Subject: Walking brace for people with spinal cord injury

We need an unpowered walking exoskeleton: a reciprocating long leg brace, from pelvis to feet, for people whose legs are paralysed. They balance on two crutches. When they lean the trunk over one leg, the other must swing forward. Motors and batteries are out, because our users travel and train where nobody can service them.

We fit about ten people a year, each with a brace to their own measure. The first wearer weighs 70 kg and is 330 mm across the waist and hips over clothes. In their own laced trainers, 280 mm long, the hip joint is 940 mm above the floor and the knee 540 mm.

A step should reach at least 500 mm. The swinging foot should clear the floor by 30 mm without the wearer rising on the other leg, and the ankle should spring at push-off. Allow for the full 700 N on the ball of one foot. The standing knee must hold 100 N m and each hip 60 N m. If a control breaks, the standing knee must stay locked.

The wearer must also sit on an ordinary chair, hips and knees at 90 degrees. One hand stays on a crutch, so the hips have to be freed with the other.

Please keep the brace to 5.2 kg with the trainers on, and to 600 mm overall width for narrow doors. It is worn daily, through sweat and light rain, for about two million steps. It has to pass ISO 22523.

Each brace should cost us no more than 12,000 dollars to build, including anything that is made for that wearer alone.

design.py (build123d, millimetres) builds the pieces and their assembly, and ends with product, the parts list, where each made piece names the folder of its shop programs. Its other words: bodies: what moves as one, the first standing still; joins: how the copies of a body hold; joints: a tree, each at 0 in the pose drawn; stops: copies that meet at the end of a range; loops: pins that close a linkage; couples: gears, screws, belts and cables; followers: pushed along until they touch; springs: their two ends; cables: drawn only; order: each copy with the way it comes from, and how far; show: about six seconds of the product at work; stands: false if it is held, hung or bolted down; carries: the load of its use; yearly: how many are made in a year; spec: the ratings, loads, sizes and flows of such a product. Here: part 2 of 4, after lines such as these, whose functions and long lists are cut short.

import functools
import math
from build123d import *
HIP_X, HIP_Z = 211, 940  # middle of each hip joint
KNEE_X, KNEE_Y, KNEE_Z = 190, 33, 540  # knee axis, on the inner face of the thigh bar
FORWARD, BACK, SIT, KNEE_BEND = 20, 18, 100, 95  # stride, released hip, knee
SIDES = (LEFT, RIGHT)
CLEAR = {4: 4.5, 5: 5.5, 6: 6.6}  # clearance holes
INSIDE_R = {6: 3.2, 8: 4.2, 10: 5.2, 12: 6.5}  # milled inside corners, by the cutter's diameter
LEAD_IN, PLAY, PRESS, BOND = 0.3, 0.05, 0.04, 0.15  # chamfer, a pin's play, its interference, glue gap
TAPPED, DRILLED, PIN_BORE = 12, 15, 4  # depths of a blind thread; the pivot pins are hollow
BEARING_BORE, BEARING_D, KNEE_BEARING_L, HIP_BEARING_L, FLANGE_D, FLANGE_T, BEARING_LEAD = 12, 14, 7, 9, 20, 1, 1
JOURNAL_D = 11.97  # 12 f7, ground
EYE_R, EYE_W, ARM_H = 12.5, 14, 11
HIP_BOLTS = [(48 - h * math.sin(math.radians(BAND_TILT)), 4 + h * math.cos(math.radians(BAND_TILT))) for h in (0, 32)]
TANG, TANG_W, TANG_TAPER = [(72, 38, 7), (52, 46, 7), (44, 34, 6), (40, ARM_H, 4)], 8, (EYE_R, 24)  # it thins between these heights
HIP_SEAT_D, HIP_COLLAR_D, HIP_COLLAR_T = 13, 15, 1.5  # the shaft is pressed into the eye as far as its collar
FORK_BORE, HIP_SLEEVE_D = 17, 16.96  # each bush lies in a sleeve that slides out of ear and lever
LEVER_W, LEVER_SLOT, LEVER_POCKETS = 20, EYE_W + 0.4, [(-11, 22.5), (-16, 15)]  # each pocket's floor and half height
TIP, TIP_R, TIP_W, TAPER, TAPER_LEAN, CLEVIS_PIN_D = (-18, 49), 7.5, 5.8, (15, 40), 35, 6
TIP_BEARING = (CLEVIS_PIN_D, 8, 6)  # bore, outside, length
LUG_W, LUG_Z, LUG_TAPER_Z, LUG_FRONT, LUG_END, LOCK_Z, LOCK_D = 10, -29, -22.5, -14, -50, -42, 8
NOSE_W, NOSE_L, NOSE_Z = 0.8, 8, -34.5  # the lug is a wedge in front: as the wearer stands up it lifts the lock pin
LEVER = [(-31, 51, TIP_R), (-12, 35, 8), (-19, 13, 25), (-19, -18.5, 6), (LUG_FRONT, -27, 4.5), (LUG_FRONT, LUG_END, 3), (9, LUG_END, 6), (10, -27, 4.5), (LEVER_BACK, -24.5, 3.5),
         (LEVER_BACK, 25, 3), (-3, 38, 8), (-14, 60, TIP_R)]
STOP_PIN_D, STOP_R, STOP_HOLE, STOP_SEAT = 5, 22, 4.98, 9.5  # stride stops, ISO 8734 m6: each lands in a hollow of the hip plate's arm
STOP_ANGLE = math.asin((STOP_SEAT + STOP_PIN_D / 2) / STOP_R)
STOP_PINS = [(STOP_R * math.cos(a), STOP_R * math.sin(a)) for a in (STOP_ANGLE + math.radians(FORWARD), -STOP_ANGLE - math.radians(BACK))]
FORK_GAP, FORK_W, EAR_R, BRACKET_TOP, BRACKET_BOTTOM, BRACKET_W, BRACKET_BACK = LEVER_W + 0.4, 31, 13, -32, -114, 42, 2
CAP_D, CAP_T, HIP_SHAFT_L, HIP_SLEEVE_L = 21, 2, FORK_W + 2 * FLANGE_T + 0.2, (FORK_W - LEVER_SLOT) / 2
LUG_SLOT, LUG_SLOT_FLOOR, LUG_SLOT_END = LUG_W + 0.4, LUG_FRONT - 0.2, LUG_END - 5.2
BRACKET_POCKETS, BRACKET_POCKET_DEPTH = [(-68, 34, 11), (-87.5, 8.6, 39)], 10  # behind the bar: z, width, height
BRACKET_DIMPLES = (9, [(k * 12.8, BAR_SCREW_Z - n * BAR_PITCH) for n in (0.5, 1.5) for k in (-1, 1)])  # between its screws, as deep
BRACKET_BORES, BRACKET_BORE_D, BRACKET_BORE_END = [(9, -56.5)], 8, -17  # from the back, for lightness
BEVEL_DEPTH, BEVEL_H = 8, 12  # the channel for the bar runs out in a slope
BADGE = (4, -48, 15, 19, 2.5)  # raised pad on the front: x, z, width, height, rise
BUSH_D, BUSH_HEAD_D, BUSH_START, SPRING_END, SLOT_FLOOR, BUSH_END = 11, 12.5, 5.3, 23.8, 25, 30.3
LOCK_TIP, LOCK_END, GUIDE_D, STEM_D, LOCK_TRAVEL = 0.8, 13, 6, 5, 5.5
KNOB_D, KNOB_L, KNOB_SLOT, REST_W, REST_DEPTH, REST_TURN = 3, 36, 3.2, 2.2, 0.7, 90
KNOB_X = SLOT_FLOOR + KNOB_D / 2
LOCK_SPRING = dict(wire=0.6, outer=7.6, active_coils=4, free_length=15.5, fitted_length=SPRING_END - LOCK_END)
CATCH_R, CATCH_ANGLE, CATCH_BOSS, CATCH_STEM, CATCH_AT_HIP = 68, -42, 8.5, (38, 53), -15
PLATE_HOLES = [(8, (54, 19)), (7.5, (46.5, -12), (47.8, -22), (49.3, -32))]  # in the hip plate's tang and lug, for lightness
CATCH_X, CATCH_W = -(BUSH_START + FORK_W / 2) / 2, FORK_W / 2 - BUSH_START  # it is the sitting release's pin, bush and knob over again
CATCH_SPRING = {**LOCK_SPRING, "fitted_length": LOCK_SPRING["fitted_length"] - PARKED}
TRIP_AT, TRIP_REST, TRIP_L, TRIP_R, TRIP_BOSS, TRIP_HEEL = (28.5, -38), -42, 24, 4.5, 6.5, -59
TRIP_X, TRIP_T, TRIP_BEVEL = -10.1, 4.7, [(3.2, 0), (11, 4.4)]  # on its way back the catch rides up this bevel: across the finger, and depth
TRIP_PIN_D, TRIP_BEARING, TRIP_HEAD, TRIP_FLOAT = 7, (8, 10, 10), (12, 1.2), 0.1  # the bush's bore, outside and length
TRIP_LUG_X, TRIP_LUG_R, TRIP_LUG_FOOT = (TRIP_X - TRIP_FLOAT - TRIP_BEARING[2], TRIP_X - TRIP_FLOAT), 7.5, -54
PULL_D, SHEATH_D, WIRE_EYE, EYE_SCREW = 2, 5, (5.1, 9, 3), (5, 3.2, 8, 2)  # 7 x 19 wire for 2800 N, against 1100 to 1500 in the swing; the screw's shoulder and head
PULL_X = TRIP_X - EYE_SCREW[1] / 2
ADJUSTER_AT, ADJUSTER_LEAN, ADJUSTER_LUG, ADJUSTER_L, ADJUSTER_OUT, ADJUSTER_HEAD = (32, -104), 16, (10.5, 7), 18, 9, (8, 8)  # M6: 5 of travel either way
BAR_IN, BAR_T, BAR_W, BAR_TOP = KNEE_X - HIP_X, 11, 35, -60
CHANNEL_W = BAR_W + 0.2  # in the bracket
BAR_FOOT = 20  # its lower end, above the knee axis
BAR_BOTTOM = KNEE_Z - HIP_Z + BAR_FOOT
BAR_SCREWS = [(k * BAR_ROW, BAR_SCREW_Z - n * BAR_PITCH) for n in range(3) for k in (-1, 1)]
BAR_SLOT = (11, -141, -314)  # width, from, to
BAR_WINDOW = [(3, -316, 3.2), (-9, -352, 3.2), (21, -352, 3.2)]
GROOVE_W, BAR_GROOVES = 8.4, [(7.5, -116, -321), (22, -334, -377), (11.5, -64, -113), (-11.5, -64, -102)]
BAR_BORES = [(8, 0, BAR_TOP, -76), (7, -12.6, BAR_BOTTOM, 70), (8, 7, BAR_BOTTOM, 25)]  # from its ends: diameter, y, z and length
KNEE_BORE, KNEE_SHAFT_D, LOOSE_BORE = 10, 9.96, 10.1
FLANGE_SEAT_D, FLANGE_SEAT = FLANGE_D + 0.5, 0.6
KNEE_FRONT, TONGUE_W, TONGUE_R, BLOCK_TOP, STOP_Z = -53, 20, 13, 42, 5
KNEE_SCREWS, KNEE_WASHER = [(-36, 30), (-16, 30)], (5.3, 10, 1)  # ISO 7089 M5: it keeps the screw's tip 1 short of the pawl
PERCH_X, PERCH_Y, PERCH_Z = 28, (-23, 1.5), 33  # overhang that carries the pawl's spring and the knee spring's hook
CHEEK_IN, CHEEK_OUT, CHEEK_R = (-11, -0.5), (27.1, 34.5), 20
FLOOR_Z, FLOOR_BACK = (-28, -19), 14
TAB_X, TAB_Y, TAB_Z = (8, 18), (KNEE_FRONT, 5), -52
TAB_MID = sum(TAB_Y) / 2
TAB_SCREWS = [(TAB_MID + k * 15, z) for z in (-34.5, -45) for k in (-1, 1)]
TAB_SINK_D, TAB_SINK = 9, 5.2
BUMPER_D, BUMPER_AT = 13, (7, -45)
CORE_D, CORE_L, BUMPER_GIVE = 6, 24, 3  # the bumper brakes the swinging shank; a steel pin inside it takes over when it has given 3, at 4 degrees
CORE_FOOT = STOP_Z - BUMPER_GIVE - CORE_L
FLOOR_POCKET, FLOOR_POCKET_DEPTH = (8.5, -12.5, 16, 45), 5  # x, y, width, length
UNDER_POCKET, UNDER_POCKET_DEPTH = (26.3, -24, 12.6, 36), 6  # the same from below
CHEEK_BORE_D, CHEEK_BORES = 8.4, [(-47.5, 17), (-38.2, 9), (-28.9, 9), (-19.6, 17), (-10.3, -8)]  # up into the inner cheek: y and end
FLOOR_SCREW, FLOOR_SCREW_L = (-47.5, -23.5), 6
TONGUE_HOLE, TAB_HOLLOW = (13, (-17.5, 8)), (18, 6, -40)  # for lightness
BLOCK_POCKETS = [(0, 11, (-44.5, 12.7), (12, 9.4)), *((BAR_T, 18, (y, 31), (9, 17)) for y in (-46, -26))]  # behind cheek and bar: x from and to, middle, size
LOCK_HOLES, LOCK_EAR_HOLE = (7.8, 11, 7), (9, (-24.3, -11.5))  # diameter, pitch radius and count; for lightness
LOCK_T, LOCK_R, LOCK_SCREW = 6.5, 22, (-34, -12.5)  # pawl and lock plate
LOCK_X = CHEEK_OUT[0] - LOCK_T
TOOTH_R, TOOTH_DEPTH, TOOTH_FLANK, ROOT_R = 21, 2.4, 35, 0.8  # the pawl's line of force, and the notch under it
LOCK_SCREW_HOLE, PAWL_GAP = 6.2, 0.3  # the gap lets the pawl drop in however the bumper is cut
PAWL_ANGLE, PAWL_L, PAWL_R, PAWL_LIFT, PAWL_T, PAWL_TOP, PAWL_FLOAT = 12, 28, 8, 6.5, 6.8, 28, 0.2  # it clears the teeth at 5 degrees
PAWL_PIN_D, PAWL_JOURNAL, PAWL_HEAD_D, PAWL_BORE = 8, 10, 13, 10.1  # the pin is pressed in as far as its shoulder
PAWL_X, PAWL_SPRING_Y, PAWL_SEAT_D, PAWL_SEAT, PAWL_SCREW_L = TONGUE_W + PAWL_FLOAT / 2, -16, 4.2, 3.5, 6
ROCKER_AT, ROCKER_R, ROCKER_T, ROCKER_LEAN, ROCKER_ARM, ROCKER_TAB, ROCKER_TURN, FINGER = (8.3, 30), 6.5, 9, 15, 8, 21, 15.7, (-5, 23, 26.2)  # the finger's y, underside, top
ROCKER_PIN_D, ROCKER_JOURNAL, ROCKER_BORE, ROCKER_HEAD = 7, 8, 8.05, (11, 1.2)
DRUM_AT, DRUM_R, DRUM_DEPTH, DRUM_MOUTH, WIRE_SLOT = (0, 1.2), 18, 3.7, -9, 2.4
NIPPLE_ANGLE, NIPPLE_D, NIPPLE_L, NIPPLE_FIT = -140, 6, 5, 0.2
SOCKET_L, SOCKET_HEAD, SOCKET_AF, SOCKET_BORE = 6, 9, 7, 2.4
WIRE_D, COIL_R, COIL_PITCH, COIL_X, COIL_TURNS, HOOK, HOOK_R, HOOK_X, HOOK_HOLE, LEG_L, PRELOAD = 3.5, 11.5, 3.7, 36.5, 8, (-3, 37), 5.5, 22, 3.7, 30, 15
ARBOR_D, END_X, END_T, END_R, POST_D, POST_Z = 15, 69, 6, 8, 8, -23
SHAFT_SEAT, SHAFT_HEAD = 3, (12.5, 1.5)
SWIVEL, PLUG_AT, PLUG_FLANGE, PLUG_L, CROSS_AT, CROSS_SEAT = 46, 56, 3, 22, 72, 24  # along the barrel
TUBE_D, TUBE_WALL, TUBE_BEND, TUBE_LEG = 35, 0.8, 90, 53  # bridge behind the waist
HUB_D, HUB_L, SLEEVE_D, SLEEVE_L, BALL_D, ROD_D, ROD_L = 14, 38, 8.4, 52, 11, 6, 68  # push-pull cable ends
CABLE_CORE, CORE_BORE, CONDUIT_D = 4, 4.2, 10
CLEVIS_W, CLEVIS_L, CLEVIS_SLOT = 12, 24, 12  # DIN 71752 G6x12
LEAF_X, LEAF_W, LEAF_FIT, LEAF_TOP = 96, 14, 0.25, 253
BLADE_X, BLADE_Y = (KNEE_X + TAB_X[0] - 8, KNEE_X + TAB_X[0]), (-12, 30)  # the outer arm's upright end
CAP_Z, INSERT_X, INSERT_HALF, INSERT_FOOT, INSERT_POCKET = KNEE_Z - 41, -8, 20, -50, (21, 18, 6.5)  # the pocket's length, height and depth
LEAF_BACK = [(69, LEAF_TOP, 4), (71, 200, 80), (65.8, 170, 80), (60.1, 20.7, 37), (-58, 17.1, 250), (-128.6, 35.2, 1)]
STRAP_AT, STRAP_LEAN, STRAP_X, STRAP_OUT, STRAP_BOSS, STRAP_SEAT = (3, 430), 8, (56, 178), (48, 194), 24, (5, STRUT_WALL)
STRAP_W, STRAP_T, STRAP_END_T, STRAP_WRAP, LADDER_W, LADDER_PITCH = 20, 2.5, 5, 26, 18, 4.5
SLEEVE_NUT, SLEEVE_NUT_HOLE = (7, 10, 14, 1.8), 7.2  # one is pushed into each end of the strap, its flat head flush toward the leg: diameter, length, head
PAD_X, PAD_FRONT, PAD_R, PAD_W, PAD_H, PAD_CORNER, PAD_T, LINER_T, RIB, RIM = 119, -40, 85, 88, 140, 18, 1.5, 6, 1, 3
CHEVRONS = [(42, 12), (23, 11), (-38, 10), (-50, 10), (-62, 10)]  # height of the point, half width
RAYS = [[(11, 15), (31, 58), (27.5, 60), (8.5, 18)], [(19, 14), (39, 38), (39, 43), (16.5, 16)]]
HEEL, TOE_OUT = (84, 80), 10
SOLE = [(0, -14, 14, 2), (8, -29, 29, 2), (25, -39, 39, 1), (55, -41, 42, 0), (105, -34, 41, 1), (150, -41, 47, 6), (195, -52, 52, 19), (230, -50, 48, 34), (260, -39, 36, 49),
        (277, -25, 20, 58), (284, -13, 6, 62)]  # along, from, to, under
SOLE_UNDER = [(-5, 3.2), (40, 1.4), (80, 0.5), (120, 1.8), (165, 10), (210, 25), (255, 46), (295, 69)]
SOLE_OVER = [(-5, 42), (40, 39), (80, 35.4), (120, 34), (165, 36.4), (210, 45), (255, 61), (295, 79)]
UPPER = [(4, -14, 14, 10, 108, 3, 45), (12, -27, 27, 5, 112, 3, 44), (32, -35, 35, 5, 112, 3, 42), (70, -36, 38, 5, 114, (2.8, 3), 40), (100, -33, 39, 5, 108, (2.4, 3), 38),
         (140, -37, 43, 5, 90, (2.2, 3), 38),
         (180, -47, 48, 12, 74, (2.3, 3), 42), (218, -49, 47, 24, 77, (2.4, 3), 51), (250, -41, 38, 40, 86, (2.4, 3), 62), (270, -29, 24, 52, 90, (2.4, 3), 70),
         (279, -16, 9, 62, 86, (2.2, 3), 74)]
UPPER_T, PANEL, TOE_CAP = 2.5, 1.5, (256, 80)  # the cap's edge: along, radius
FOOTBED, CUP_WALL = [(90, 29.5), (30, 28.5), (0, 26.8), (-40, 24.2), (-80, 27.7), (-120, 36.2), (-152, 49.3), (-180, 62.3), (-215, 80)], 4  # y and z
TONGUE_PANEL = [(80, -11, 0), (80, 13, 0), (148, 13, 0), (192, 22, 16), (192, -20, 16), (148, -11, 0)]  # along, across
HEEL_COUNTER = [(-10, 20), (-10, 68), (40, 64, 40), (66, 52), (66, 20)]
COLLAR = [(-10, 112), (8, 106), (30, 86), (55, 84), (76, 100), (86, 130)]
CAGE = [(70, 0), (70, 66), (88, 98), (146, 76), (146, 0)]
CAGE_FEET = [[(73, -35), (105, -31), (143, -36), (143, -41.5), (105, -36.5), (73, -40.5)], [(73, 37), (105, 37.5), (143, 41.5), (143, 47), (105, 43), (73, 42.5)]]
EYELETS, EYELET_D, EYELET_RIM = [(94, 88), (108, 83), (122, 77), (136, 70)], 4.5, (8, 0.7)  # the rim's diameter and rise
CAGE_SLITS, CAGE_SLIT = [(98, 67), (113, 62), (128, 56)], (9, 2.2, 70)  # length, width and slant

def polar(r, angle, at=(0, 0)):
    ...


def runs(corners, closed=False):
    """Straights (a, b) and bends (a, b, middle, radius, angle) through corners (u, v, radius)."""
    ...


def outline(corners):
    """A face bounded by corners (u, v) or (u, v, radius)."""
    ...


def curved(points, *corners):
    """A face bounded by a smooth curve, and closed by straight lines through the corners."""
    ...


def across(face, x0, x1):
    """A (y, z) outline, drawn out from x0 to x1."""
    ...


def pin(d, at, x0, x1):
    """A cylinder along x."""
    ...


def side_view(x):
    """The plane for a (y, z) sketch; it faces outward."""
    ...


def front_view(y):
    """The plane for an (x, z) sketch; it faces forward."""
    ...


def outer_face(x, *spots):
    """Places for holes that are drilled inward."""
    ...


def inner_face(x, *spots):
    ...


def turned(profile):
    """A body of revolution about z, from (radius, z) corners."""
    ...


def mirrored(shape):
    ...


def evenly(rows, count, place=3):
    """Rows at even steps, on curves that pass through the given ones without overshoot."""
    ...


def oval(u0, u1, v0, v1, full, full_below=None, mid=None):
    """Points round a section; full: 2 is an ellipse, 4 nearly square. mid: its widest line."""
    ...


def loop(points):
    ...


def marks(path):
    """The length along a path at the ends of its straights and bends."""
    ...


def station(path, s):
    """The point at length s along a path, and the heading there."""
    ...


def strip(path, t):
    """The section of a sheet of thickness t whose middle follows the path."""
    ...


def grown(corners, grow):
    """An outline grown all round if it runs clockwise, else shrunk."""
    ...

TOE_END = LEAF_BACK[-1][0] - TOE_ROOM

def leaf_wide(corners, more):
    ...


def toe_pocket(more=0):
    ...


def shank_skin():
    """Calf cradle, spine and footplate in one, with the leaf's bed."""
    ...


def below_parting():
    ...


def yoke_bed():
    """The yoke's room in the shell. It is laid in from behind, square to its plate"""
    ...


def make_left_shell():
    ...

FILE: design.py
def make_shell_insert():
    """The nut plate of the knee's four screws. It is drawn about their middle, from the knee's x and z."""
    top, cap, blade = FLOOR_Z[0], CAP_Z - KNEE_Z, BLADE_X[0] - KNEE_X
    with BuildPart() as insert:
        with BuildSketch(side_view(INSERT_X)):
            add(both_sides([(INSERT_HALF, INSERT_FOOT, 4), (INSERT_HALF, cap, INSIDE_R[6]), (TAB_Y[1] - TAB_MID, cap, 1), (TAB_Y[1] - TAB_MID, top, 0)]))
        extrude(amount=TAB_X[0] - BOND - INSERT_X)
        with BuildSketch(side_view(blade)):
            Rectangle(BLADE_Y[1] - BLADE_Y[0] + 2 * BOND, 120)
        extrude(amount=10, mode=Mode.SUBTRACT)
        with BuildSketch(side_view(blade)):
            with Locations((0, TAB_HOLLOW[2] + 1)):
                RectangleRounded(*INSERT_POCKET[:2], INSIDE_R[8])
        extrude(amount=-INSERT_POCKET[2], mode=Mode.SUBTRACT)
        with Locations(*outer_face(0, *((y - TAB_MID, z) for y, z in TAB_SCREWS))):  # M5
            Hole(2.5)
    return insert.part


@functools.cache
def make_left_footplate():
    with BuildPart() as footplate:
        add(shank_skin())
        add(below_parting(), mode=Mode.INTERSECT)
        add(yoke_bed(), mode=Mode.SUBTRACT)
    return footplate.part


def make_right_footplate():
    return mirrored(make_left_footplate())


def make_right_shell():
    return mirrored(make_left_shell())


def on_pad(u, v, reach):
    """Where the ray from the pad's axis through the place (u round it, v along it) cuts a plane at reach."""
    return Vector(reach * math.tan(u / PAD_R), PAD_R - reach, v)


def pad_prism(corners, near, far):
    """What lies square to the pad's curve, inside an outline."""
    return Solid.make_loft([Wire([Edge.make_line(on_pad(*tuple(r[0])[:2], reach), on_pad(*tuple(r[1])[:2], reach)) if len(r) == 2 else
                                  Edge.make_spline([on_pad(*tuple(Edge.make_three_point_arc(r[0], r[2], r[1]) @ (k / 4))[:2], reach) for k in range(5)], parameters=list(range(5)))
                                  for r in runs(corners, True)]) for reach in (near, far)], ruled=True)


def pad_layer(outer, t):
    with BuildPart(mode=Mode.PRIVATE) as layer:
        with Locations((0, PAD_R, 0)):
            Cylinder(outer, PAD_H + 10)
            Cylinder(outer - t, PAD_H + 10, mode=Mode.SUBTRACT)
    return layer.part


PAD_OUTLINE = [(i * PAD_W / 2, k * PAD_H / 2, PAD_CORNER) for i, k in ((-1, -1), (1, -1), (1, 1), (-1, 1))]


def make_shin_pad():
    """Its front is at y = 0."""
    ribs = [[(0, v), (half, v + half), (half, v + half + 6), (0, v + 6), (-half, v + half + 6), (-half, v + half)] for v, half in CHEVRONS]
    ribs += [[(i * u, k * v) for u, v in ray] for ray in RAYS for i in SIDES for k in SIDES]
    relief = [pad_layer(PAD_R + RIB, 2 * RIB) & pad_prism(rib, PAD_R - 20, PAD_R + 5) for rib in ribs]
    with BuildPart() as face:  # the sunk field inside the rim, and the strap's way across it
        add(pad_prism(grown(PAD_OUTLINE, RIM), PAD_R - 30, PAD_R + 5))
        Box(2 * PAD_W, 60, STRAP_W + 4)
        add(pad_layer(PAD_R + 2 * RIB, 2 * RIB), mode=Mode.INTERSECT)
    with BuildPart() as pad:
        add(pad_layer(PAD_R + RIB, PAD_T + RIB))
        add(pad_prism(PAD_OUTLINE, PAD_R - 30, PAD_R + 5), mode=Mode.INTERSECT)
        add(face.part, mode=Mode.SUBTRACT)
        add(relief)
    return pad.part


def make_pad_liner():
    with BuildPart() as liner:
        add(pad_layer(PAD_R - PAD_T, LINER_T))
        add(pad_prism(PAD_OUTLINE, PAD_R - 30, PAD_R + 5), mode=Mode.INTERSECT)
    return liner.part


def strap_path(x, lift, beyond):
    """From a wing at x over the pad, to so many degrees beyond its middle; the origin is the pad's front."""
    r, way = PAD_R + STRAP_T / 2 + lift, math.copysign(1, x)
    half, slope = (STRAP_WRAP + beyond) / 2, math.tan(math.radians(STRAP_WRAP))
    round_pad = lambda reach, angle: polar(reach, way * angle - 90, (0, PAD_R))
    tangent = round_pad(r, STRAP_WRAP)
    return [(x, -PAD_FRONT, 0), (x, tangent[1] + abs(x - tangent[0]) * slope, 12), (*round_pad(r / math.cos(math.radians(half)), STRAP_WRAP - half), r),
            (*round_pad(r, -beyond), 0)]


def strap_half(path, width):
    """A strap with a thick round end for the sleeve nut."""
    x, at = path[0][0], (-PAD_FRONT, 0)
    wing, inward = x + math.copysign(STRAP_T / 2, x), -math.copysign(1, x)
    face = wing + inward * STRAP_END_T
    with BuildPart() as strap:
        add(Solid.extrude(Pos(0, 0, -width / 2) * strip(path, STRAP_T), (0, 0, width)))
        add(pin(STRAP_W + 1, at, wing, face))
        add([pin(SLEEVE_NUT[0], at, wing, face), pin(SLEEVE_NUT[2] + 0.2, at, face - inward * SLEEVE_NUT[3], face)], mode=Mode.SUBTRACT)
    return strap.part


def on_strap(path, s):
    """A place on a strap's middle, with x along it."""
    p, way = station(path, s)
    return Location(p, (0, 0, math.degrees(math.atan2(way.Y, way.X))))


def make_ratchet_strap():
    """The inner half, which carries the pad and the buckle. The lever draws the ladder in, and the catch lets it go."""
    path = strap_path(STRAP_X[0] - PAD_X + STRAP_T / 2, 0, STRAP_WRAP - 2)
    buckle, clear = Pos(0, PAD_R, 0) * Rot(0, 0, 7) * Pos(0, -PAD_R, 0), 2 * STRAP_T + 1.3
    with BuildPart() as strap:
        add(strap_half(path, STRAP_W))
        with Locations(*(on_strap(path, s) * Rot(90, 0, 0) for s in (27, 38, 49))):  # spare holes
            Cylinder(2.5, 2 * STRAP_T, mode=Mode.SUBTRACT)
        with Locations(buckle):
            for k in (1, -1):  # the buckle's frame
                with Locations((-7, -7.5, k * (STRAP_W / 2 + 0.3))):
                    Box(30, 14, 2)
            with Locations((-17, -clear - 3, 0)):  # release catch, ribbed
                Box(16, 5, STRAP_W)
                with Locations(*((0, -2.5, z) for z in (-6, -2, 2, 6))):
                    Box(13, 2, 2)
            with Locations((0, -clear - 4.5, 0)):  # ratchet roller
                Cylinder(4.5, STRAP_W)
        with BuildSketch(buckle * Pos(18, -clear - 2.5, 0) * Rot(90, 0, 0)):  # lever
            RectangleRounded(44, STRAP_W + 3, 9)
            with Locations((3, 0)):
                SlotOverall(26, 10, mode=Mode.SUBTRACT)
        extrude(amount=5)
    return strap.part


def make_ladder_strap():
    """The outer half. It runs out of the buckle to let the shin in."""
    path = strap_path(STRAP_X[1] - PAD_X - STRAP_T / 2, STRAP_T + 0.05, 20)
    with BuildPart() as ladder:
        add(strap_half(path, LADDER_W))
        with Locations(*(on_strap(path, marks(path)[-1] - LADDER_PITCH * k) * Pos(0, STRAP_T / 2, 0) for k in range(1, 16))):
            Box(2, 2, LADDER_W - 4)
    return ladder.part


def make_sleeve_nut():
    """It bears on z = 0; M5 inside."""
    d, length, head, high = SLEEVE_NUT
    with BuildPart() as nut:
        add(turned([(0, high), (head / 2 - 1, high), (head / 2, high - 1), (head / 2, 0), (d / 2, 0), (d / 2, -length), (2.5, -length), (2.5, -2.7), (0, -2.7)]))
        add(hex_socket(4, high, 3), mode=Mode.SUBTRACT)
    return nut.part


# ---------------------------------------------------------------- trainer, bought: the heel is the origin and the toe points to -y
def last(grow):
    """The trainer's upper as a closed body."""
    rows = [(r[0], r[1] - grow, r[2] + grow, r[3] - grow, r[4] + grow, *(r[5] if isinstance(r[5], tuple) else (r[5], r[5])), r[6]) for r in UPPER]
    rows[0], rows[-1] = (rows[0][0] - grow, *rows[0][1:]), (rows[-1][0] + grow, *rows[-1][1:])
    sections = []
    for s, x0, x1, z0, z1, above, below, mid in evenly(rows, 26):
        sections.append(loop([(x, -s, z) for x, z in oval(x0, x1, z0, z1, above, below, mid)]))
    for ahead, part in ((2.2, 0.55), (3, 0.15)):  # the toe closes
        sections.append(loop([((x0 + x1) / 2 + (x - (x0 + x1) / 2) * part, -s - ahead, mid + (z - mid) * part) for x, z in oval(x0, x1, z0, z1, above, below, mid)]))
    return Solid.make_loft(sections)


def lengthwise(points):
    return [(-p[0], *p[1:]) for p in points]


def under_welt():
    return across(curved(lengthwise(SOLE_OVER), (-295, -10), (5, -10)), -70, 70)


def cage_feet(grow):
    """Where the lacing cage runs down over the sole."""
    return [Solid.extrude(outline([(x + math.copysign(grow, x) * (k > 2), -s) for k, (s, x) in enumerate(foot)]).moved(Pos(0, 0, 5 - 2 * grow)),
                          (0, 0, 41 + 2 * grow)) for foot in CAGE_FEET]


@functools.cache
def make_left_sole():
    from_leg = (Pos(*HEEL) * Rot(0, 0, TOE_OUT)).inverse()
    with BuildPart() as sole:
        add(Solid.make_loft([loop([(x, -s, h) for x, h in oval(x0, x1, z - 3, z + 60, 5, 3.5, z + 16)]) for s, x0, x1, z in evenly(SOLE, 26)]))
        add(under_welt(), mode=Mode.INTERSECT)
        add(across(curved(lengthwise(SOLE_UNDER), (-295, -10), (5, -10)), -70, 70), mode=Mode.SUBTRACT)
        for s, z in evenly(SOLE_UNDER[4:], 7, 2)[:-1]:  # flex grooves
            add(pin(5, (-s, z), -70, 70), mode=Mode.SUBTRACT)
        add(cage_feet(4), mode=Mode.SUBTRACT)
        add(last(-CUP_WALL) & from_leg * across(curved(FOOTBED, (-215, 130), (90, 130)), 0, 220), mode=Mode.SUBTRACT)
        add([from_leg * leaf_wide([*LEAF_BACK, (TOE_END, 60)], LEAF_FIT), from_leg * toe_pocket(LEAF_FIT)], mode=Mode.SUBTRACT)
    return sole.part


@functools.cache
def make_left_upper():
    cage = across(outline(lengthwise(CAGE)), -70, 70) - Solid.make_box(30, 200, 200, Plane((-14, -200, 0)))
    toe_cap = Solid.make_box(140, 90, 140, Plane((-70, -320, 0))) - Solid.make_cylinder(TOE_CAP[1], 140, Plane((-3, TOE_CAP[1] - TOE_CAP[0], 0)))
    tongue = Solid.extrude(Pos(0, 0, 55) * outline([(x, -s, r) for s, x, r in TONGUE_PANEL]), (0, 0, 80))
    with BuildPart() as upper:
        add(last(0))
        add([last(PANEL) & panel for panel in (cage, toe_cap, tongue, across(outline(lengthwise(HEEL_COUNTER)), -70, 70))])
        add(last(PANEL + EYELET_RIM[1]) & Compound([pin(EYELET_RIM[0], (-s, z), -70, 70) for s, z in EYELETS]))
        add(last(-UPPER_T), mode=Mode.SUBTRACT)
        add(under_welt(), mode=Mode.SUBTRACT)
        add(cage_feet(0))
        add(across(curved(lengthwise(COLLAR), (10, 130)), -70, 70), mode=Mode.SUBTRACT)
        for s, z in EYELETS:
            add(pin(EYELET_D, (-s, z), -70, 70), mode=Mode.SUBTRACT)
        with BuildSketch(Plane.YZ):
            with Locations(*lengthwise(CAGE_SLITS)):
                SlotOverall(*CAGE_SLIT)
        extrude(amount=70, both=True, mode=Mode.SUBTRACT)
    return upper.part


def make_right_sole():
    return mirrored(make_left_sole())


def make_right_upper():
    return mirrored(make_left_upper())


# ---------------------------------------------------------------- hip joint
def slope(foot, top):
    """A ramp from its foot to a little past its top."""
    return [foot, tuple(b + 0.2 * (b - a) for a, b in zip(foot, top))]


def both_sides(half):
    """A face from its corners on the side of +x."""
    return outline([*half, *((-x, *rest) for x, *rest in half[::-1])])


TANG_RAMP = slope((TANG_W / 2, TANG_TAPER[1]), (EYE_W / 2, TANG_TAPER[0]))


def tang_section(more=0):
    return both_sides([(x + more, z) for x, z in [(EYE_W / 2, -EYE_R), (EYE_W / 2, TANG_TAPER[0]), TANG_RAMP[0], (TANG_W / 2, 60)]])


CATCH_AT = polar(CATCH_R, CATCH_ANGLE)

def make_hip_plate():
    """Bolted into the housing's leg; its eye holds the hip's shaft, and its lug the catch."""
    y, z = CATCH_AT
    with BuildPart() as plate:
        with BuildSketch(Plane.YZ) as profile:
            add(outline([(0, -ARM_H), (CATCH_STEM[0], -ARM_H, INSIDE_R[12]), (y - CATCH_BOSS, z + 8, 30), (y - CATCH_BOSS, z - CATCH_BOSS, CATCH_BOSS),
                         (y + CATCH_BOSS, z - CATCH_BOSS, CATCH_BOSS), (y + CATCH_BOSS, z + 6, 30), (CATCH_STEM[1], -ARM_H, 12), *TANG, (0, ARM_H)]))
            Circle(EYE_R)
            fillet([v for v in profile.vertices() if abs(math.hypot(v.X, v.Y) - EYE_R) < 0.01 and v.X > 0], INSIDE_R[12])
            with Locations(*[(STOP_R * math.cos(STOP_ANGLE), k * (STOP_SEAT + INSIDE_R[6])) for k in (1, -1)]):
                Circle(INSIDE_R[6], mode=Mode.SUBTRACT)
            for d, *spots in PLATE_HOLES:
                with Locations(*spots):
                    Circle(d / 2, mode=Mode.SUBTRACT)
        extrude(amount=EYE_W / 2, both=True)
        with BuildSketch(Plane.XZ):
            add(tang_section())
            Rectangle(CATCH_W, 2 * CATCH_R, align=(Align.CENTER, Align.MAX))
        extrude(amount=80, both=True, mode=Mode.INTERSECT)
        with Locations(*outer_face(0, CATCH_AT)):
            Hole(BUSH_D / 2)
        with Locations(*outer_face(EYE_W / 2, (0, 0))):
            CounterBoreHole(HIP_SEAT_D / 2, HIP_COLLAR_D / 2 + 0.1, HIP_COLLAR_T)
        with Locations(*outer_face(0, *HIP_BOLTS)):
            Hole(CLEAR[5] / 2)
    return plate.part


LUG_RAMP, TIP_RAMP = slope((LUG_W / 2, LUG_Z), (LEVER_W / 2, LUG_TAPER_Z)), slope((TIP_W / 2, TAPER[1]), (LEVER_W / 2, TAPER[0]))


def make_hip_lever():
    """Straddles the hip plate. The coupling pulls at its tip, and the plunger locks its lug to the thigh."""
    lug, tip = [(LUG_W / 2, -70), *LUG_RAMP, (LEVER_W, 80)], [(LEVER_W, -80), *TIP_RAMP[::-1], (TIP_W / 2, 80)]
    with BuildPart() as lever:
        with BuildSketch(Plane.YZ):
            add(outline(LEVER))
        extrude(amount=LEVER_W / 2, both=True)
        for half, lean in ((lug, 0), (tip, TAPER_LEAN)):  # it thins toward both ends
            with BuildSketch(Plane.XZ.rotated((lean, 0, 0))):
                add(both_sides(half))
            extrude(amount=80, both=True, mode=Mode.INTERSECT)
        for floor, half in LEVER_POCKETS:
            with BuildSketch(front_view(floor)):
                RectangleRounded(LEVER_SLOT, 2 * half, INSIDE_R[8])
            extrude(amount=-60, mode=Mode.SUBTRACT)
        with BuildSketch(Plane.XY.offset(NOSE_Z)):
            for k in SIDES:
                add(outline([(k * NOSE_W / 2, LUG_FRONT - 1), (k * NOSE_W / 2, LUG_FRONT), (k * LUG_W / 2, LUG_FRONT + NOSE_L), (k * LUG_W, LUG_FRONT + NOSE_L),
                             (k * LUG_W, LUG_FRONT - 1)]))
        extrude(amount=-20, mode=Mode.SUBTRACT)
        for d, *spots in [(FORK_BORE, (0, 0)), (TIP_BEARING[1], TIP), (LOCK_D + PLAY, (0, LOCK_Z)), (STOP_HOLE, *STOP_PINS)]:
            with Locations(*outer_face(0, *spots)):
                Hole(d / 2)
    return lever.part


def channel(top):
    """The bracket's channel for the bar."""
    half = CHANNEL_W / 2
    return outline([(-half, top, INSIDE_R[8]), (-half, BRACKET_BOTTOM - 10), (half, BRACKET_BOTTOM - 10), (half, top, INSIDE_R[8])])


def on_adjuster(u, v, *radius):
    """From the middle of its lug's underside: u backward, v up along the wire."""
    return *polar(v, 90 - ADJUSTER_LEAN, polar(u, -ADJUSTER_LEAN, ADJUSTER_AT)), *radius


def bracket_lugs():
    """On the bracket's back, for the trip and for its wire's adjuster: x from and to, and the outline."""
    back, (y, z), r, (w, h), lean = BRACKET_W / 2, TRIP_AT, TRIP_LUG_R, ADJUSTER_LUG, math.tan(math.radians(ADJUSTER_LEAN))
    top, root = on_adjuster(w / 2, h, 2), INSIDE_R[6]
    above, below = top[1] + (top[0] - back) * lean, ADJUSTER_AT[1] + (ADJUSTER_AT[0] - back) * lean
    into_back = lambda z_root, way: [(back, z_root, root), (back, z_root + way * 5), (back - 1, z_root + way * 5)]
    return [(TRIP_LUG_X, [(back - 1, TRIP_LUG_FOOT), (back, TRIP_LUG_FOOT), (back, BRACKET_TOP), (back + 1.5, BRACKET_TOP, INSIDE_R[12]), (y - 2, z + r, r),
                          (y + r, z + r, r), (y + r, z - r + 1, r), *into_back(TRIP_LUG_FOOT, -1)]),
            ((PULL_X - w / 2, PULL_X + w / 2), [*into_back(above, 1)[::-1], top, on_adjuster(w / 2, 0, 2), *into_back(below, -1)])]


@functools.cache
def make_left_bracket():
    """A fork round the hip lever, on a foot that takes the thigh bar."""
    half, gap, wide, bar_face = FORK_W / 2, FORK_GAP / 2, BRACKET_W / 2, BAR_IN + BAR_T
    with BuildPart() as bracket:
        with BuildSketch(Plane.XZ):
            add(outline([(BAR_IN, BRACKET_BOTTOM), (BRACKET_BACK - 6, BRACKET_BOTTOM), (BRACKET_BACK, BRACKET_BOTTOM + 7), (BRACKET_BACK, -68, 16), (half, -60), (half, 20),
                         (gap, 20),
                         (gap, BRACKET_TOP, INSIDE_R[10]), (-gap, BRACKET_TOP, INSIDE_R[10]), (-gap, 20), (-half, 20), (-half, BRACKET_TOP - 2, INSIDE_R[10]),
                         (BAR_IN, BRACKET_TOP - 12)]))
        extrude(amount=wide, both=True)
        with BuildSketch(Plane.YZ):  # the ears
            add(outline([(-wide, -130), (wide, -130), (wide, BRACKET_TOP), (EAR_R, BRACKET_TOP, INSIDE_R[12]), (EAR_R, EAR_R, EAR_R),
                         (-EAR_R, EAR_R, EAR_R), (-EAR_R, BRACKET_TOP, INSIDE_R[12]), (-wide, BRACKET_TOP)]))
        extrude(amount=30, both=True, mode=Mode.INTERSECT)
        with BuildSketch(front_view(-wide)):
            with Locations(BADGE[:2]):
                RectangleRounded(*BADGE[2:4], 3)
        extrude(amount=BADGE[4])
        with BuildSketch(side_view(bar_face)):
            add(channel(BAR_TOP))
        extrude(amount=-BAR_T, mode=Mode.SUBTRACT)
        for x, top in ((BAR_IN + BEVEL_DEPTH, BAR_TOP), (BAR_IN, BAR_TOP + BEVEL_H)):
            with BuildSketch(side_view(x)):
                add(channel(top))
        loft(mode=Mode.SUBTRACT)
        with BuildSketch(side_view(bar_face)):
            for z, width, height in BRACKET_POCKETS:
                with Locations((0, z)):
                    RectangleRounded(width, height, INSIDE_R[8])
            with Locations(*BRACKET_DIMPLES[1]):
                Circle(BRACKET_DIMPLES[0] / 2)
        extrude(amount=BRACKET_POCKET_DEPTH, mode=Mode.SUBTRACT)
        with BuildSketch(front_view(BRACKET_BORE_END)):
            with Locations(*BRACKET_BORES):
                Circle(BRACKET_BORE_D / 2)
        extrude(amount=-BRACKET_W, mode=Mode.SUBTRACT)
        with BuildSketch(front_view(LUG_SLOT_FLOOR)):  # for the lever's lug
            add(outline([(-gap, 0), (-gap, LUG_SLOT_END, INSIDE_R[10]), (LUG_SLOT / 2, LUG_SLOT_END, INSIDE_R[10]), (LUG_SLOT / 2, 0)]))
        extrude(amount=-BRACKET_W, mode=Mode.SUBTRACT)
        with Locations(*outer_face(half, (0, 0)), *inner_face(-half, (0, 0))):
            CounterSinkHole(FORK_BORE / 2, FORK_BORE / 2 + LEAD_IN, counter_sink_angle=90)
        with Locations(*outer_face(half, (0, LOCK_Z))):
            CounterSinkHole(BUSH_D / 2, BUSH_D / 2 + LEAD_IN, half, 90)
        with Locations(*outer_face(0, *BAR_SCREWS)):  # M4
            Hole(2)
        for (x0, x1), corners in bracket_lugs():
            with BuildSketch(side_view(x0)):
                add(outline(corners))
            extrude(amount=x1 - x0)
        with Locations(*outer_face(0, TRIP_AT)):
            Hole(TRIP_BEARING[1] / 2)
        with Locations(Location((PULL_X, *on_adjuster(0, 0)), (180 - ADJUSTER_LEAN, 0, 0))):  # M6
            Hole(3, ADJUSTER_LUG[1])
    return bracket.part


def make_right_bracket():
    return mirrored(make_left_bracket())


def on_trip(along, across_it, *radius):
    return *polar(across_it, TRIP_REST + 90, polar(along, TRIP_REST, TRIP_AT)), *radius


@functools.cache
def make_left_trip():
    """Its heel rests on the bracket. The catch lifts it by its lower edge, and the wire hangs on its tip."""
    reach, wide, (y, z) = TRIP_L + TRIP_R, TRIP_BEVEL[1][0], TRIP_AT
    with BuildPart() as trip:
        with BuildSketch(Plane.YZ):
            add(outline([(BRACKET_W / 2, TRIP_HEEL, 1), (BRACKET_W / 2 + 2.5, TRIP_HEEL, 1), on_trip(1.5, -TRIP_R, INSIDE_R[6]), on_trip(reach, -TRIP_R, TRIP_R),
                         on_trip(reach, 0.5), on_trip(TRIP_L - 1, wide, 3), on_trip(13, wide, 6), (y + 3, z + TRIP_BOSS, TRIP_BOSS),
                         (y - TRIP_BOSS, z + TRIP_BOSS, TRIP_BOSS), (BRACKET_W / 2, z - 7, 10)]))
        extrude(amount=TRIP_T)
        with BuildSketch(Plane((TRIP_T, *TRIP_AT), x_dir=(0, *polar(1, TRIP_REST + 90)), z_dir=(0, *polar(1, TRIP_REST)))):
            add(outline([*slope(*TRIP_BEVEL), (2 * wide, TRIP_T), (2 * wide, 0)]).mirror(Plane.XZ))
        extrude(amount=2 * reach, both=True, mode=Mode.SUBTRACT)
        for d, at in ((TRIP_PIN_D, TRIP_AT), (4, on_trip(TRIP_L, 0))):  # the last is M4
            with Locations(*outer_face(0, at)):
                Hole(d / 2)
    return trip.part


def make_right_trip():
    return mirrored(make_left_trip())


def tube_profile(bore, outside, length):
    return [(bore / 2, 0), (outside / 2, 0), (outside / 2, length), (bore / 2, length)]


def sleeve_profile(bore, outside, length):
    """A tube with a lead-in at both ends."""
    r = outside / 2
    return [(bore / 2, 0), (r - LEAD_IN, 0), (r, LEAD_IN), (r, length - LEAD_IN), (r - LEAD_IN, length), (bore / 2, length)]


HIP_JOURNAL_L = (HIP_SHAFT_L - EYE_W) / 2


def hip_shaft_profile(d):
    """A seat and a collar between two journals; M6 from both ends"""
    end, chamfer_r, seat, collar = HIP_SHAFT_L, JOURNAL_D / 2 - LEAD_IN, (HIP_SEAT_D + PRESS) / 2, HIP_JOURNAL_L + EYE_W - HIP_COLLAR_T
    return [(3, 0), (chamfer_r, 0), (d / 2, d / 2 - chamfer_r), (d / 2, HIP_JOURNAL_L), (seat, HIP_JOURNAL_L + 0.7), (seat, collar),
            (HIP_COLLAR_D / 2, collar), (HIP_COLLAR_D / 2, end - HIP_JOURNAL_L), (d / 2, end - HIP_JOURNAL_L), (d / 2, end - d / 2 + chamfer_r), (chamfer_r, end), (3, end),
            (3, end - TAPPED), (2.5, end - TAPPED), (2.5, TAPPED), (3, TAPPED)]


def lock_pin_profile(d):
    """A nose, a guide for the spring and a stem"""
    end, tip_r, step = BUSH_END - 0.3, (LOCK_D - PLAY) / 2 - 0.5, SPRING_END - LOCK_TRAVEL
    return [(0, LOCK_TIP), (tip_r, LOCK_TIP), (d / 2, LOCK_TIP + d / 2 - tip_r), (d / 2, LOCK_END), (GUIDE_D / 2, LOCK_END), (GUIDE_D / 2, step), (STEM_D / 2, step),
            (STEM_D / 2, end - LEAD_IN), (STEM_D / 2 - LEAD_IN, end), (0, end)]


# Turned pieces: (radius, z) round their section. Threads stand at their major diameter.
C = LEAD_IN
HIP_CAP = [(CLEAR[6] / 2, 0), (CAP_D / 2, 0), (CAP_D / 2, 0.8), (6.5, CAP_T), (CLEAR[6] / 2, CAP_T)]
HIP_SLEEVE = BEARING_D, HIP_SLEEVE_D, HIP_SLEEVE_L
STEM_HOLE, BUSH_R = STEM_D + 0.2, (BUSH_D - PLAY) / 2
LOCK_BUSH = [(LOCK_D / 2, BUSH_START), (BUSH_R - C, BUSH_START), (BUSH_R, BUSH_START + C), (BUSH_R, FORK_W / 2), (BUSH_HEAD_D / 2, FORK_W / 2), (BUSH_HEAD_D / 2, BUSH_END - 1),
             (BUSH_HEAD_D / 2 - 1, BUSH_END), (STEM_HOLE / 2, BUSH_END), (STEM_HOLE / 2, SPRING_END), (LOCK_D / 2, SPRING_END)]
PLUG_D, PLUG_THREAD, PLUG_BORE, PLUG_FLATS = TUBE_D - 2 * TUBE_WALL - 0.4, 8, 23, 17
CABLE_PLUG = [(HUB_D / 2, 0), (TUBE_D / 2, 0), (TUBE_D / 2, PLUG_FLANGE), (PLUG_D / 2, PLUG_FLANGE), (PLUG_D / 2, PLUG_L - 1), (PLUG_D / 2 - 1, PLUG_L), (PLUG_BORE / 2, PLUG_L),
              (PLUG_BORE / 2, PLUG_THREAD), (HUB_D / 2, PLUG_THREAD)]  # M14 x 1
SHAFT_END, SHAFT_BORE, SHAFT_HOLLOW = END_X + SHAFT_SEAT - 0.5, 58, (7, 12)  # the hollow under its head: diameter and end
KNEE_SHAFT = [(0, SHAFT_HOLLOW[1]), (SHAFT_HOLLOW[0] / 2, SHAFT_HOLLOW[1]), (SHAFT_HOLLOW[0] / 2, CHEEK_IN[0] - SHAFT_HEAD[1]),
              (SHAFT_HEAD[0] / 2 - 0.8, CHEEK_IN[0] - SHAFT_HEAD[1]), (SHAFT_HEAD[0] / 2, CHEEK_IN[0] - SHAFT_HEAD[1] + 0.8),
              (SHAFT_HEAD[0] / 2, CHEEK_IN[0]), (KNEE_SHAFT_D / 2, CHEEK_IN[0]),
              (KNEE_SHAFT_D / 2, SHAFT_END - C), (KNEE_SHAFT_D / 2 - C, SHAFT_END), (3, SHAFT_END), (3, SHAFT_END - TAPPED), (2.5, SHAFT_END - TAPPED),
              (2.5, SHAFT_END - SHAFT_BORE), (0, SHAFT_END - SHAFT_BORE)]  # M6 in its end
POST_STUD, POST_RELIEF, POST_NECK = 9, 1.6, 3.8
SPRING_POST = [(0, CHEEK_OUT[1] - POST_STUD), (2.1, CHEEK_OUT[1] - POST_STUD), (2.5, CHEEK_OUT[1] - POST_STUD + 0.4), (2.5, CHEEK_OUT[1] - POST_RELIEF),
               (POST_NECK / 2, CHEEK_OUT[1] - POST_RELIEF), (POST_NECK / 2, CHEEK_OUT[1]), (POST_D / 2, CHEEK_OUT[1]),
               (POST_D / 2, END_X), (2.5, END_X), (2.5, END_X - TAPPED), (2.1, END_X - TAPPED), (2.1, END_X - DRILLED), (0, END_X - DRILLED)]  # M5 stud and M5 hole


def shoulder_pin(d, length, journal, journal_l, head, head_t):
    """It is pressed in as far as its shoulder, at z = 0"""
    r, top = (d + PRESS) / 2, journal_l + head_t
    return [(PIN_BORE / 2, -length), (r - C, -length), (r, C - length), (r, 0), (journal / 2, 0), (journal / 2, journal_l), (head / 2, journal_l), (head / 2, top - 0.5),
            (head / 2 - 0.5, top), (PIN_BORE / 2, top)]


PAWL_PIN = shoulder_pin(PAWL_PIN_D, TONGUE_W - 3, PAWL_JOURNAL, PAWL_T + PAWL_FLOAT, PAWL_HEAD_D, 1.5)
ROCKER_PIN = shoulder_pin(ROCKER_PIN_D, TONGUE_W - BAR_T - 0.2, ROCKER_JOURNAL, ROCKER_T + PAWL_FLOAT, *ROCKER_HEAD)
TRIP_PIN = shoulder_pin(TRIP_PIN_D, TRIP_T - 0.3, TRIP_BEARING[0] - PLAY, TRIP_BEARING[2] + 2 * TRIP_FLOAT, *TRIP_HEAD)


def make_hip_shaft():
    return turned(hip_shaft_profile(JOURNAL_D))


def make_hip_cap():
    return turned(HIP_CAP)


def make_hip_sleeve():
    return turned(sleeve_profile(*HIP_SLEEVE))


def make_lock_pin():
    with BuildPart() as lock_pin:
        add(turned(lock_pin_profile(LOCK_D - PLAY)))
        with Locations(Location((0, 0, KNOB_X), (90, 0, 0))):
            Hole((KNOB_D + PLAY) / 2)
    return lock_pin.part


def make_lock_bush():
    """Guides the pin. The knob's bar lies in the deep slot while the hip is locked, and in the shallow one while it is free."""
    with BuildPart() as bush:
        add(turned(LOCK_BUSH))
        for width, depth, turn in ((KNOB_SLOT, BUSH_END - SLOT_FLOOR, 0), (REST_W, REST_DEPTH, REST_TURN)):
            with BuildSketch(Plane.XY.offset(BUSH_END)):
                Rectangle(width, 2 * BUSH_HEAD_D, rotation=turn)
            extrude(amount=-depth, mode=Mode.SUBTRACT)
    return bush.part


def make_lock_knob():
    """A cross bar for two fingers."""
    with BuildPart() as knob:
        Cylinder(KNOB_D / 2, KNOB_L)
    return knob.part


def coil_spring(sizes):
    return turned(tube_profile(sizes["outer"] - 2 * sizes["wire"], sizes["outer"], sizes["fitted_length"]))


def make_lock_spring():
    return coil_spring(LOCK_SPRING)


def make_catch_spring():
    return coil_spring(CATCH_SPRING)


def make_trip_pin():
    return turned(TRIP_PIN)


def make_eye_screw():
    """DIN 923 M4; its shoulder stands on z = 0."""
    d, length, head, high = EYE_SCREW
    with BuildPart() as screw:
        add(turned([*shank(4, TRIP_T - 0.7), (d / 2, 0), (d / 2, length), (head / 2, length), (head / 2, length + high), (0, length + high)]))
        with Locations((0, 0, length + high)):
            Box(1, head, 2, mode=Mode.SUBTRACT)
    return screw.part


def make_sheath_end(d, length, af, head):
    """A hollow screw that takes the end of the sheath; its shoulder is at z = 0."""
    with BuildPart() as end:
        add(hex_socket(af, head, head))
        add(turned(tube_profile(SOCKET_BORE, d, -length)))
        with Locations((0, 0, head)):
            CounterBoreHole(SOCKET_BORE / 2, SHEATH_D / 2 + 0.1, head - 2)
    return end.part


# ---------------------------------------------------------------- bridge and coupling
def make_cable_plug():
    with BuildPart() as plug:
        add(turned(CABLE_PLUG))
        with BuildSketch(Plane.XY.offset(PLUG_FLANGE)):  # two flats, for lightness
            Circle(TUBE_D)
            Rectangle(2 * TUBE_D, PLUG_FLATS, mode=Mode.SUBTRACT)
        extrude(amount=PLUG_L, mode=Mode.SUBTRACT)
        with Locations(*outer_face(0, (0, CROSS_AT - PLUG_AT))):  # M5
            Hole(2.5)
    return plug.part


BRIDGE = [(HIP_X, 0, 0), (HIP_X, TUBE_LEG + TUBE_BEND, TUBE_BEND), (-HIP_X, TUBE_LEG + TUBE_BEND, TUBE_BEND), (-HIP_X, 0, 0)]
BRIDGE_HOLE = CROSS_AT - PLUG_AT - PLUG_FLANGE


def make_bridge():
    """Joins the housings and carries the coupling cable."""
    with BuildPart() as bridge:
        with BuildLine() as path:
            FilletPolyline([c[:2] for c in BRIDGE], radius=TUBE_BEND)
        with BuildSketch(Plane(BRIDGE[0][:2], z_dir=(0, 1, 0))):
            Circle(TUBE_D / 2)
            Circle(TUBE_D / 2 - TUBE_WALL, mode=Mode.SUBTRACT)
        sweep(path=path.line)
        add(pin(CLEAR[5], (BRIDGE_HOLE, 0), -HIP_X - TUBE_D, HIP_X + TUBE_D), mode=Mode.SUBTRACT)
    return bridge.part


def make_cable_hub():
    """The push-pull cable's bulkhead end; the swivel is at the origin."""
    with BuildPart() as hub:
        add(turned([(5.4, -2.5), (HUB_D / 2, -2.5), (HUB_D / 2, HUB_L), (CONDUIT_D / 2 + 0.2, HUB_L), (CONDUIT_D / 2 + 0.2, HUB_L - 10),
                    (CORE_BORE / 2, HUB_L - 10), (CORE_BORE / 2, 0), (4.6, 0)]))
        Sphere(BALL_D / 2 + 0.05, mode=Mode.SUBTRACT)
    return hub.part


def make_cable_sleeve():
    with BuildPart() as sleeve:
        Sphere(BALL_D / 2)
        add(turned([(0, 0), (SLEEVE_D / 2, 0), (SLEEVE_D / 2, SLEEVE_L - 1), (SLEEVE_D / 2 - 0.6, SLEEVE_L), (0, SLEEVE_L)]))
        add(turned([(0, -BALL_D), (CORE_BORE / 2, -BALL_D), (CORE_BORE / 2, 1), (ROD_D / 2 + 0.04, 1), (ROD_D / 2 + 0.04, SLEEVE_L), (0, SLEEVE_L)]), mode=Mode.SUBTRACT)
    return sleeve.part


def make_cable_rod():
    """From the clevis pin at the origin."""
    start = CLEVIS_SLOT + 1
    return turned([(0, start), (ROD_D / 2 - 0.5, start), (ROD_D / 2, start + 0.5), (ROD_D / 2, start + ROD_L), (0, start + ROD_L)])


def make_clevis():
    with BuildPart() as clevis:
        add(across(outline([(-CLEVIS_W / 2, -7, 5), (CLEVIS_W / 2, -7, 5), (CLEVIS_W / 2, 16), (-CLEVIS_W / 2, 16)]), -CLEVIS_W / 2, CLEVIS_W / 2))
        add(turned([(0, 15), (5, 15), (5, CLEVIS_L), (0, CLEVIS_L)]))
        Box(CLEVIS_W / 2 + 0.2, 20, 2 * CLEVIS_SLOT, mode=Mode.SUBTRACT)
        add(pin(CLEVIS_PIN_D, (0, 0), -10, 10), mode=Mode.SUBTRACT)
        add(Solid.make_cylinder(ROD_D / 2, 30), mode=Mode.SUBTRACT)
    return clevis.part


def make_clevis_pin():
    r, grip = (CLEVIS_PIN_D - PLAY) / 2, CLEVIS_W + 0.1
    return turned([(0, 2), (4, 2), (4.5, 1.5), (4.5, 0), (r, 0), (r, -grip), (2, -grip), (2, -grip - 0.75), (r, -grip - 0.75), (r, -grip - 2.5), (r - 0.5, -grip - 3),
                   (0, -grip - 3)])


def make_e_clip():
    """DIN 6799 4"""
    with BuildPart() as clip:
        add(turned(tube_profile(4, 9, 0.7)))
        with Locations((4, 0, 0)):
            Box(8, 3.3, 3, mode=Mode.SUBTRACT)
    return clip.part


# ---------------------------------------------------------------- thigh
BAR_FOOT_SCREWS = [(KNEE_Y + y, KNEE_Z - HIP_Z + z) for y, z in KNEE_SCREWS]


def make_thigh_bar():
    half, flare = BAR_W / 2, BAR_BOTTOM + 32
    with BuildPart() as bar:
        with BuildSketch(Plane.YZ):
            add(outline([(-half, BAR_TOP, 5), (-half, flare + 40, 150), (KNEE_Y + KNEE_FRONT, flare, 100), (KNEE_Y + KNEE_FRONT, BAR_BOTTOM, 1),
                         (KNEE_Y + 1, BAR_BOTTOM, 4), (KNEE_Y + 1, flare, 40), (half, flare + 44, 80), (half, BAR_TOP, 5)]))
            with Locations((0, sum(BAR_SLOT[1:]) / 2)):
                SlotOverall(BAR_SLOT[1] - BAR_SLOT[2], BAR_SLOT[0], rotation=90, mode=Mode.SUBTRACT)
            add(outline(BAR_WINDOW), mode=Mode.SUBTRACT)
        extrude(amount=BAR_T)
        with Locations(*outer_face(0, *BAR_SCREWS)):
            Hole(CLEAR[4] / 2)
        with Locations(*outer_face(0, *BAR_FOOT_SCREWS)):
            Hole(CLEAR[5] / 2)
        for floor, z0, z1 in BAR_GROOVES:
            with BuildSketch(front_view(floor)):
                with Locations((BAR_T / 2, (z0 + z1) / 2)):
                    SlotOverall(z0 - z1, GROOVE_W, rotation=90)
            extrude(amount=-math.copysign(BAR_W, floor), mode=Mode.SUBTRACT)
        for d, y, z, length in BAR_BORES:
            with Locations(Location((BAR_T / 2, y, z), (180 * (length > 0), 0, 0))):
                Hole(d / 2, abs(length))
    return bar.part


# ---------------------------------------------------------------- knee
TOOTH = polar(TOOTH_R, 90 + PAWL_ANGLE)
PAWL_AT = polar(-PAWL_L, PAWL_ANGLE, TOOTH)
PAWL_MID = PAWL_X + PAWL_T / 2


@functools.cache
def make_left_upper_block():
    """The knee's tongue: it holds the two bushes, and carries pawl and rocker on its outer side."""
    y, z = ROCKER_AT
    heel = [polar(reach, KNEE_BEND - 90, polar(FLOOR_BACK, KNEE_BEND)) for reach in (TONGUE_R + 1.3, 24)]  # the lower block's floor meets it when the knee is fully bent
    with BuildPart() as block:
        with BuildSketch(Plane.YZ):
            add(outline([(KNEE_FRONT, STOP_Z, 1), (-37, STOP_Z, 8), (-19, -3, 8), (-6, -TONGUE_R, 11), (TONGUE_R, -TONGUE_R, TONGUE_R), (TONGUE_R, heel[0][1], INSIDE_R[6]),
                         (*heel[1], 1), (22, BAR_FOOT, 1), (y + ROCKER_R, BAR_FOOT, INSIDE_R[6]), (y + ROCKER_R, z + 5, ROCKER_R), (PERCH_Y[1] + 2, BLOCK_TOP, 4),
                         (KNEE_FRONT, BLOCK_TOP, 3)]))
        extrude(amount=PERCH_X)
        with BuildSketch(side_view(TONGUE_W)):  # only the overhang stands beyond the tongue
            Rectangle(140, 120)
            with Locations((PERCH_Y[0], PERCH_Z)):
                Rectangle(PERCH_Y[1] - PERCH_Y[0], 20, align=Align.MIN, mode=Mode.SUBTRACT)
        extrude(amount=PERCH_X, mode=Mode.SUBTRACT)
        with BuildSketch(Plane.YZ):  # seat of the bar
            with Locations((0, BAR_FOOT)):
                Rectangle(140, 40, align=(Align.CENTER, Align.MIN))
        extrude(amount=BAR_T, mode=Mode.SUBTRACT)
        for x0, x1, at, size in BLOCK_POCKETS:
            with BuildSketch(side_view(x0)):
                with Locations(at):
                    RectangleRounded(*size, INSIDE_R[6])
            extrude(amount=x1 - x0, mode=Mode.SUBTRACT)
        with Locations(*outer_face(TONGUE_W, (0, 0)), *inner_face(0, (0, 0))):
            CounterBoreHole(BEARING_D / 2, FLANGE_SEAT_D / 2, FLANGE_SEAT)
            with Locations((0, 0, -FLANGE_SEAT)):
                CounterSinkHole(BEARING_D / 2, BEARING_D / 2 + BEARING_LEAD, counter_sink_angle=90)
        for d, at in ((PAWL_PIN_D, PAWL_AT), (ROCKER_PIN_D, ROCKER_AT)):
            with Locations(*outer_face(TONGUE_W, at)):
                CounterSinkHole(d / 2, d / 2 + LEAD_IN, TONGUE_W, 90)
        for d, *spots in [TONGUE_HOLE, (HOOK_HOLE, HOOK), (5, *KNEE_SCREWS)]:  # the last are M5
            with Locations(*outer_face(0, *spots)):
                Hole(d / 2)
        with Locations((PAWL_MID, PAWL_SPRING_Y, BLOCK_TOP)):  # M5 for the screw over the pawl's spring
            Hole(2.5, BLOCK_TOP - PERCH_Z + 1)
    return block.part


def make_right_upper_block():
    return mirrored(make_left_upper_block())

@functools.cache
def make_left_lower_block():
    """The knee's fork: two cheeks on a floor, and under it the tab that the shell hangs on."""
    (low, floor), top = FLOOR_Z, CHEEK_R - 0.5
    back = [(KNEE_FRONT, low), (FLOOR_BACK, low), (FLOOR_BACK, -16, INSIDE_R[12]), (CHEEK_R + 1, -7, CHEEK_R - 6), (CHEEK_R + 1, top, CHEEK_R - 2)]
    layers = [(CHEEK_IN, [*back, (KNEE_FRONT, top, 1)]),
              (CHEEK_OUT, [*back, (-11, top, 11), (-26, -5, 14), (-42, -6, 5), (-46, floor, INSIDE_R[12]), (KNEE_FRONT, floor)]),
              ((CHEEK_IN[0], CHEEK_OUT[1]), [*back[:2], (FLOOR_BACK, floor), (KNEE_FRONT, floor)]),
              (TAB_X, [(TAB_Y[0], TAB_Z, 2), (TAB_Y[1], TAB_Z, 2), (TAB_Y[1], low, INSIDE_R[12]), (FLOOR_BACK, low), (FLOOR_BACK, floor), (TAB_Y[0], floor)])]
    with BuildPart() as block:
        for (x0, x1), corners in layers:
            with BuildSketch(side_view(x0)):
                add(outline(corners))
            extrude(amount=x1 - x0)
        with Locations(*inner_face(CHEEK_IN[0], (0, 0))):
            CounterSinkHole(KNEE_BORE / 2, KNEE_BORE / 2 + LEAD_IN, counter_sink_angle=90)
        with Locations(*inner_face(CHEEK_IN[0], PAWL_AT)):  # M6 plug: the pawl pin is driven out through it
            Hole(3, -CHEEK_IN[0])
        with Locations(*outer_face(CHEEK_OUT[1], LOCK_SCREW)):
            Hole(LOCK_SCREW_HOLE / 2, CHEEK_OUT[1] - LOCK_X)
        with Locations(*outer_face(CHEEK_OUT[1], (0, POST_Z))):  # M5
            CounterBoreHole(2.1, 2.5, TAPPED, DRILLED)
        with Locations(*outer_face(TAB_X[1], *TAB_SCREWS)):
            CounterBoreHole(CLEAR[5] / 2, TAB_SINK_D / 2, TAB_SINK)
        with Locations(*inner_face(TAB_X[0], (TAB_MID, TAB_HOLLOW[2]))):
            Hole(TAB_HOLLOW[0] / 2, TAB_HOLLOW[1])
        with Locations(*outer_face(CHEEK_OUT[1], FLOOR_SCREW)):  # M5
            CounterBoreHole(2.1, 2.5, FLOOR_SCREW_L + 1.5, FLOOR_SCREW_L + 4)
        with BuildSketch(Plane.XY.offset(low)):
            with Locations(UNDER_POCKET[:2]):
                RectangleRounded(*UNDER_POCKET[2:], INSIDE_R[8])
        extrude(amount=UNDER_POCKET_DEPTH, mode=Mode.SUBTRACT)
        for y, end in CHEEK_BORES:
            with Locations(Location((sum(CHEEK_IN) / 2, y, low), (180, 0, 0))):
                Hole(CHEEK_BORE_D / 2, end - low)
        with BuildSketch(Plane.XY.offset(floor)):
            with Locations(BUMPER_AT):
                Circle((CORE_D + PLAY) / 2)
        extrude(amount=CORE_FOOT - floor, mode=Mode.SUBTRACT)
        with BuildSketch(Plane.XY.offset(floor)):
            with Locations(FLOOR_POCKET[:2]):
                RectangleRounded(*FLOOR_POCKET[2:], INSIDE_R[12])
        extrude(amount=-FLOOR_POCKET_DEPTH, mode=Mode.SUBTRACT)
    return block.part


def make_right_lower_block():
    return mirrored(make_left_lower_block())


def on_pawl(u, v, *radius):
    return *polar(v, PAWL_ANGLE + 90, polar(u, PAWL_ANGLE, PAWL_AT)), *radius


def on_flank(back, *radius):
    """On the sloping side of the straight knee's notch, so far back from its face."""
    return on_pawl(PAWL_L - back, back * math.tan(math.radians(TOOTH_FLANK)) - TOOTH_DEPTH, *radius)


NIPPLE_AT, KNEE_PULL_X = polar(DRUM_R + PULL_D / 2, NIPPLE_ANGLE, DRUM_AT), PAWL_X + ROCKER_T / 2
LOCK_RING = [polar(LOCK_HOLES[1], NIPPLE_ANGLE + (k + 0.5) * 360 / LOCK_HOLES[2]) for k in range(LOCK_HOLES[2])]
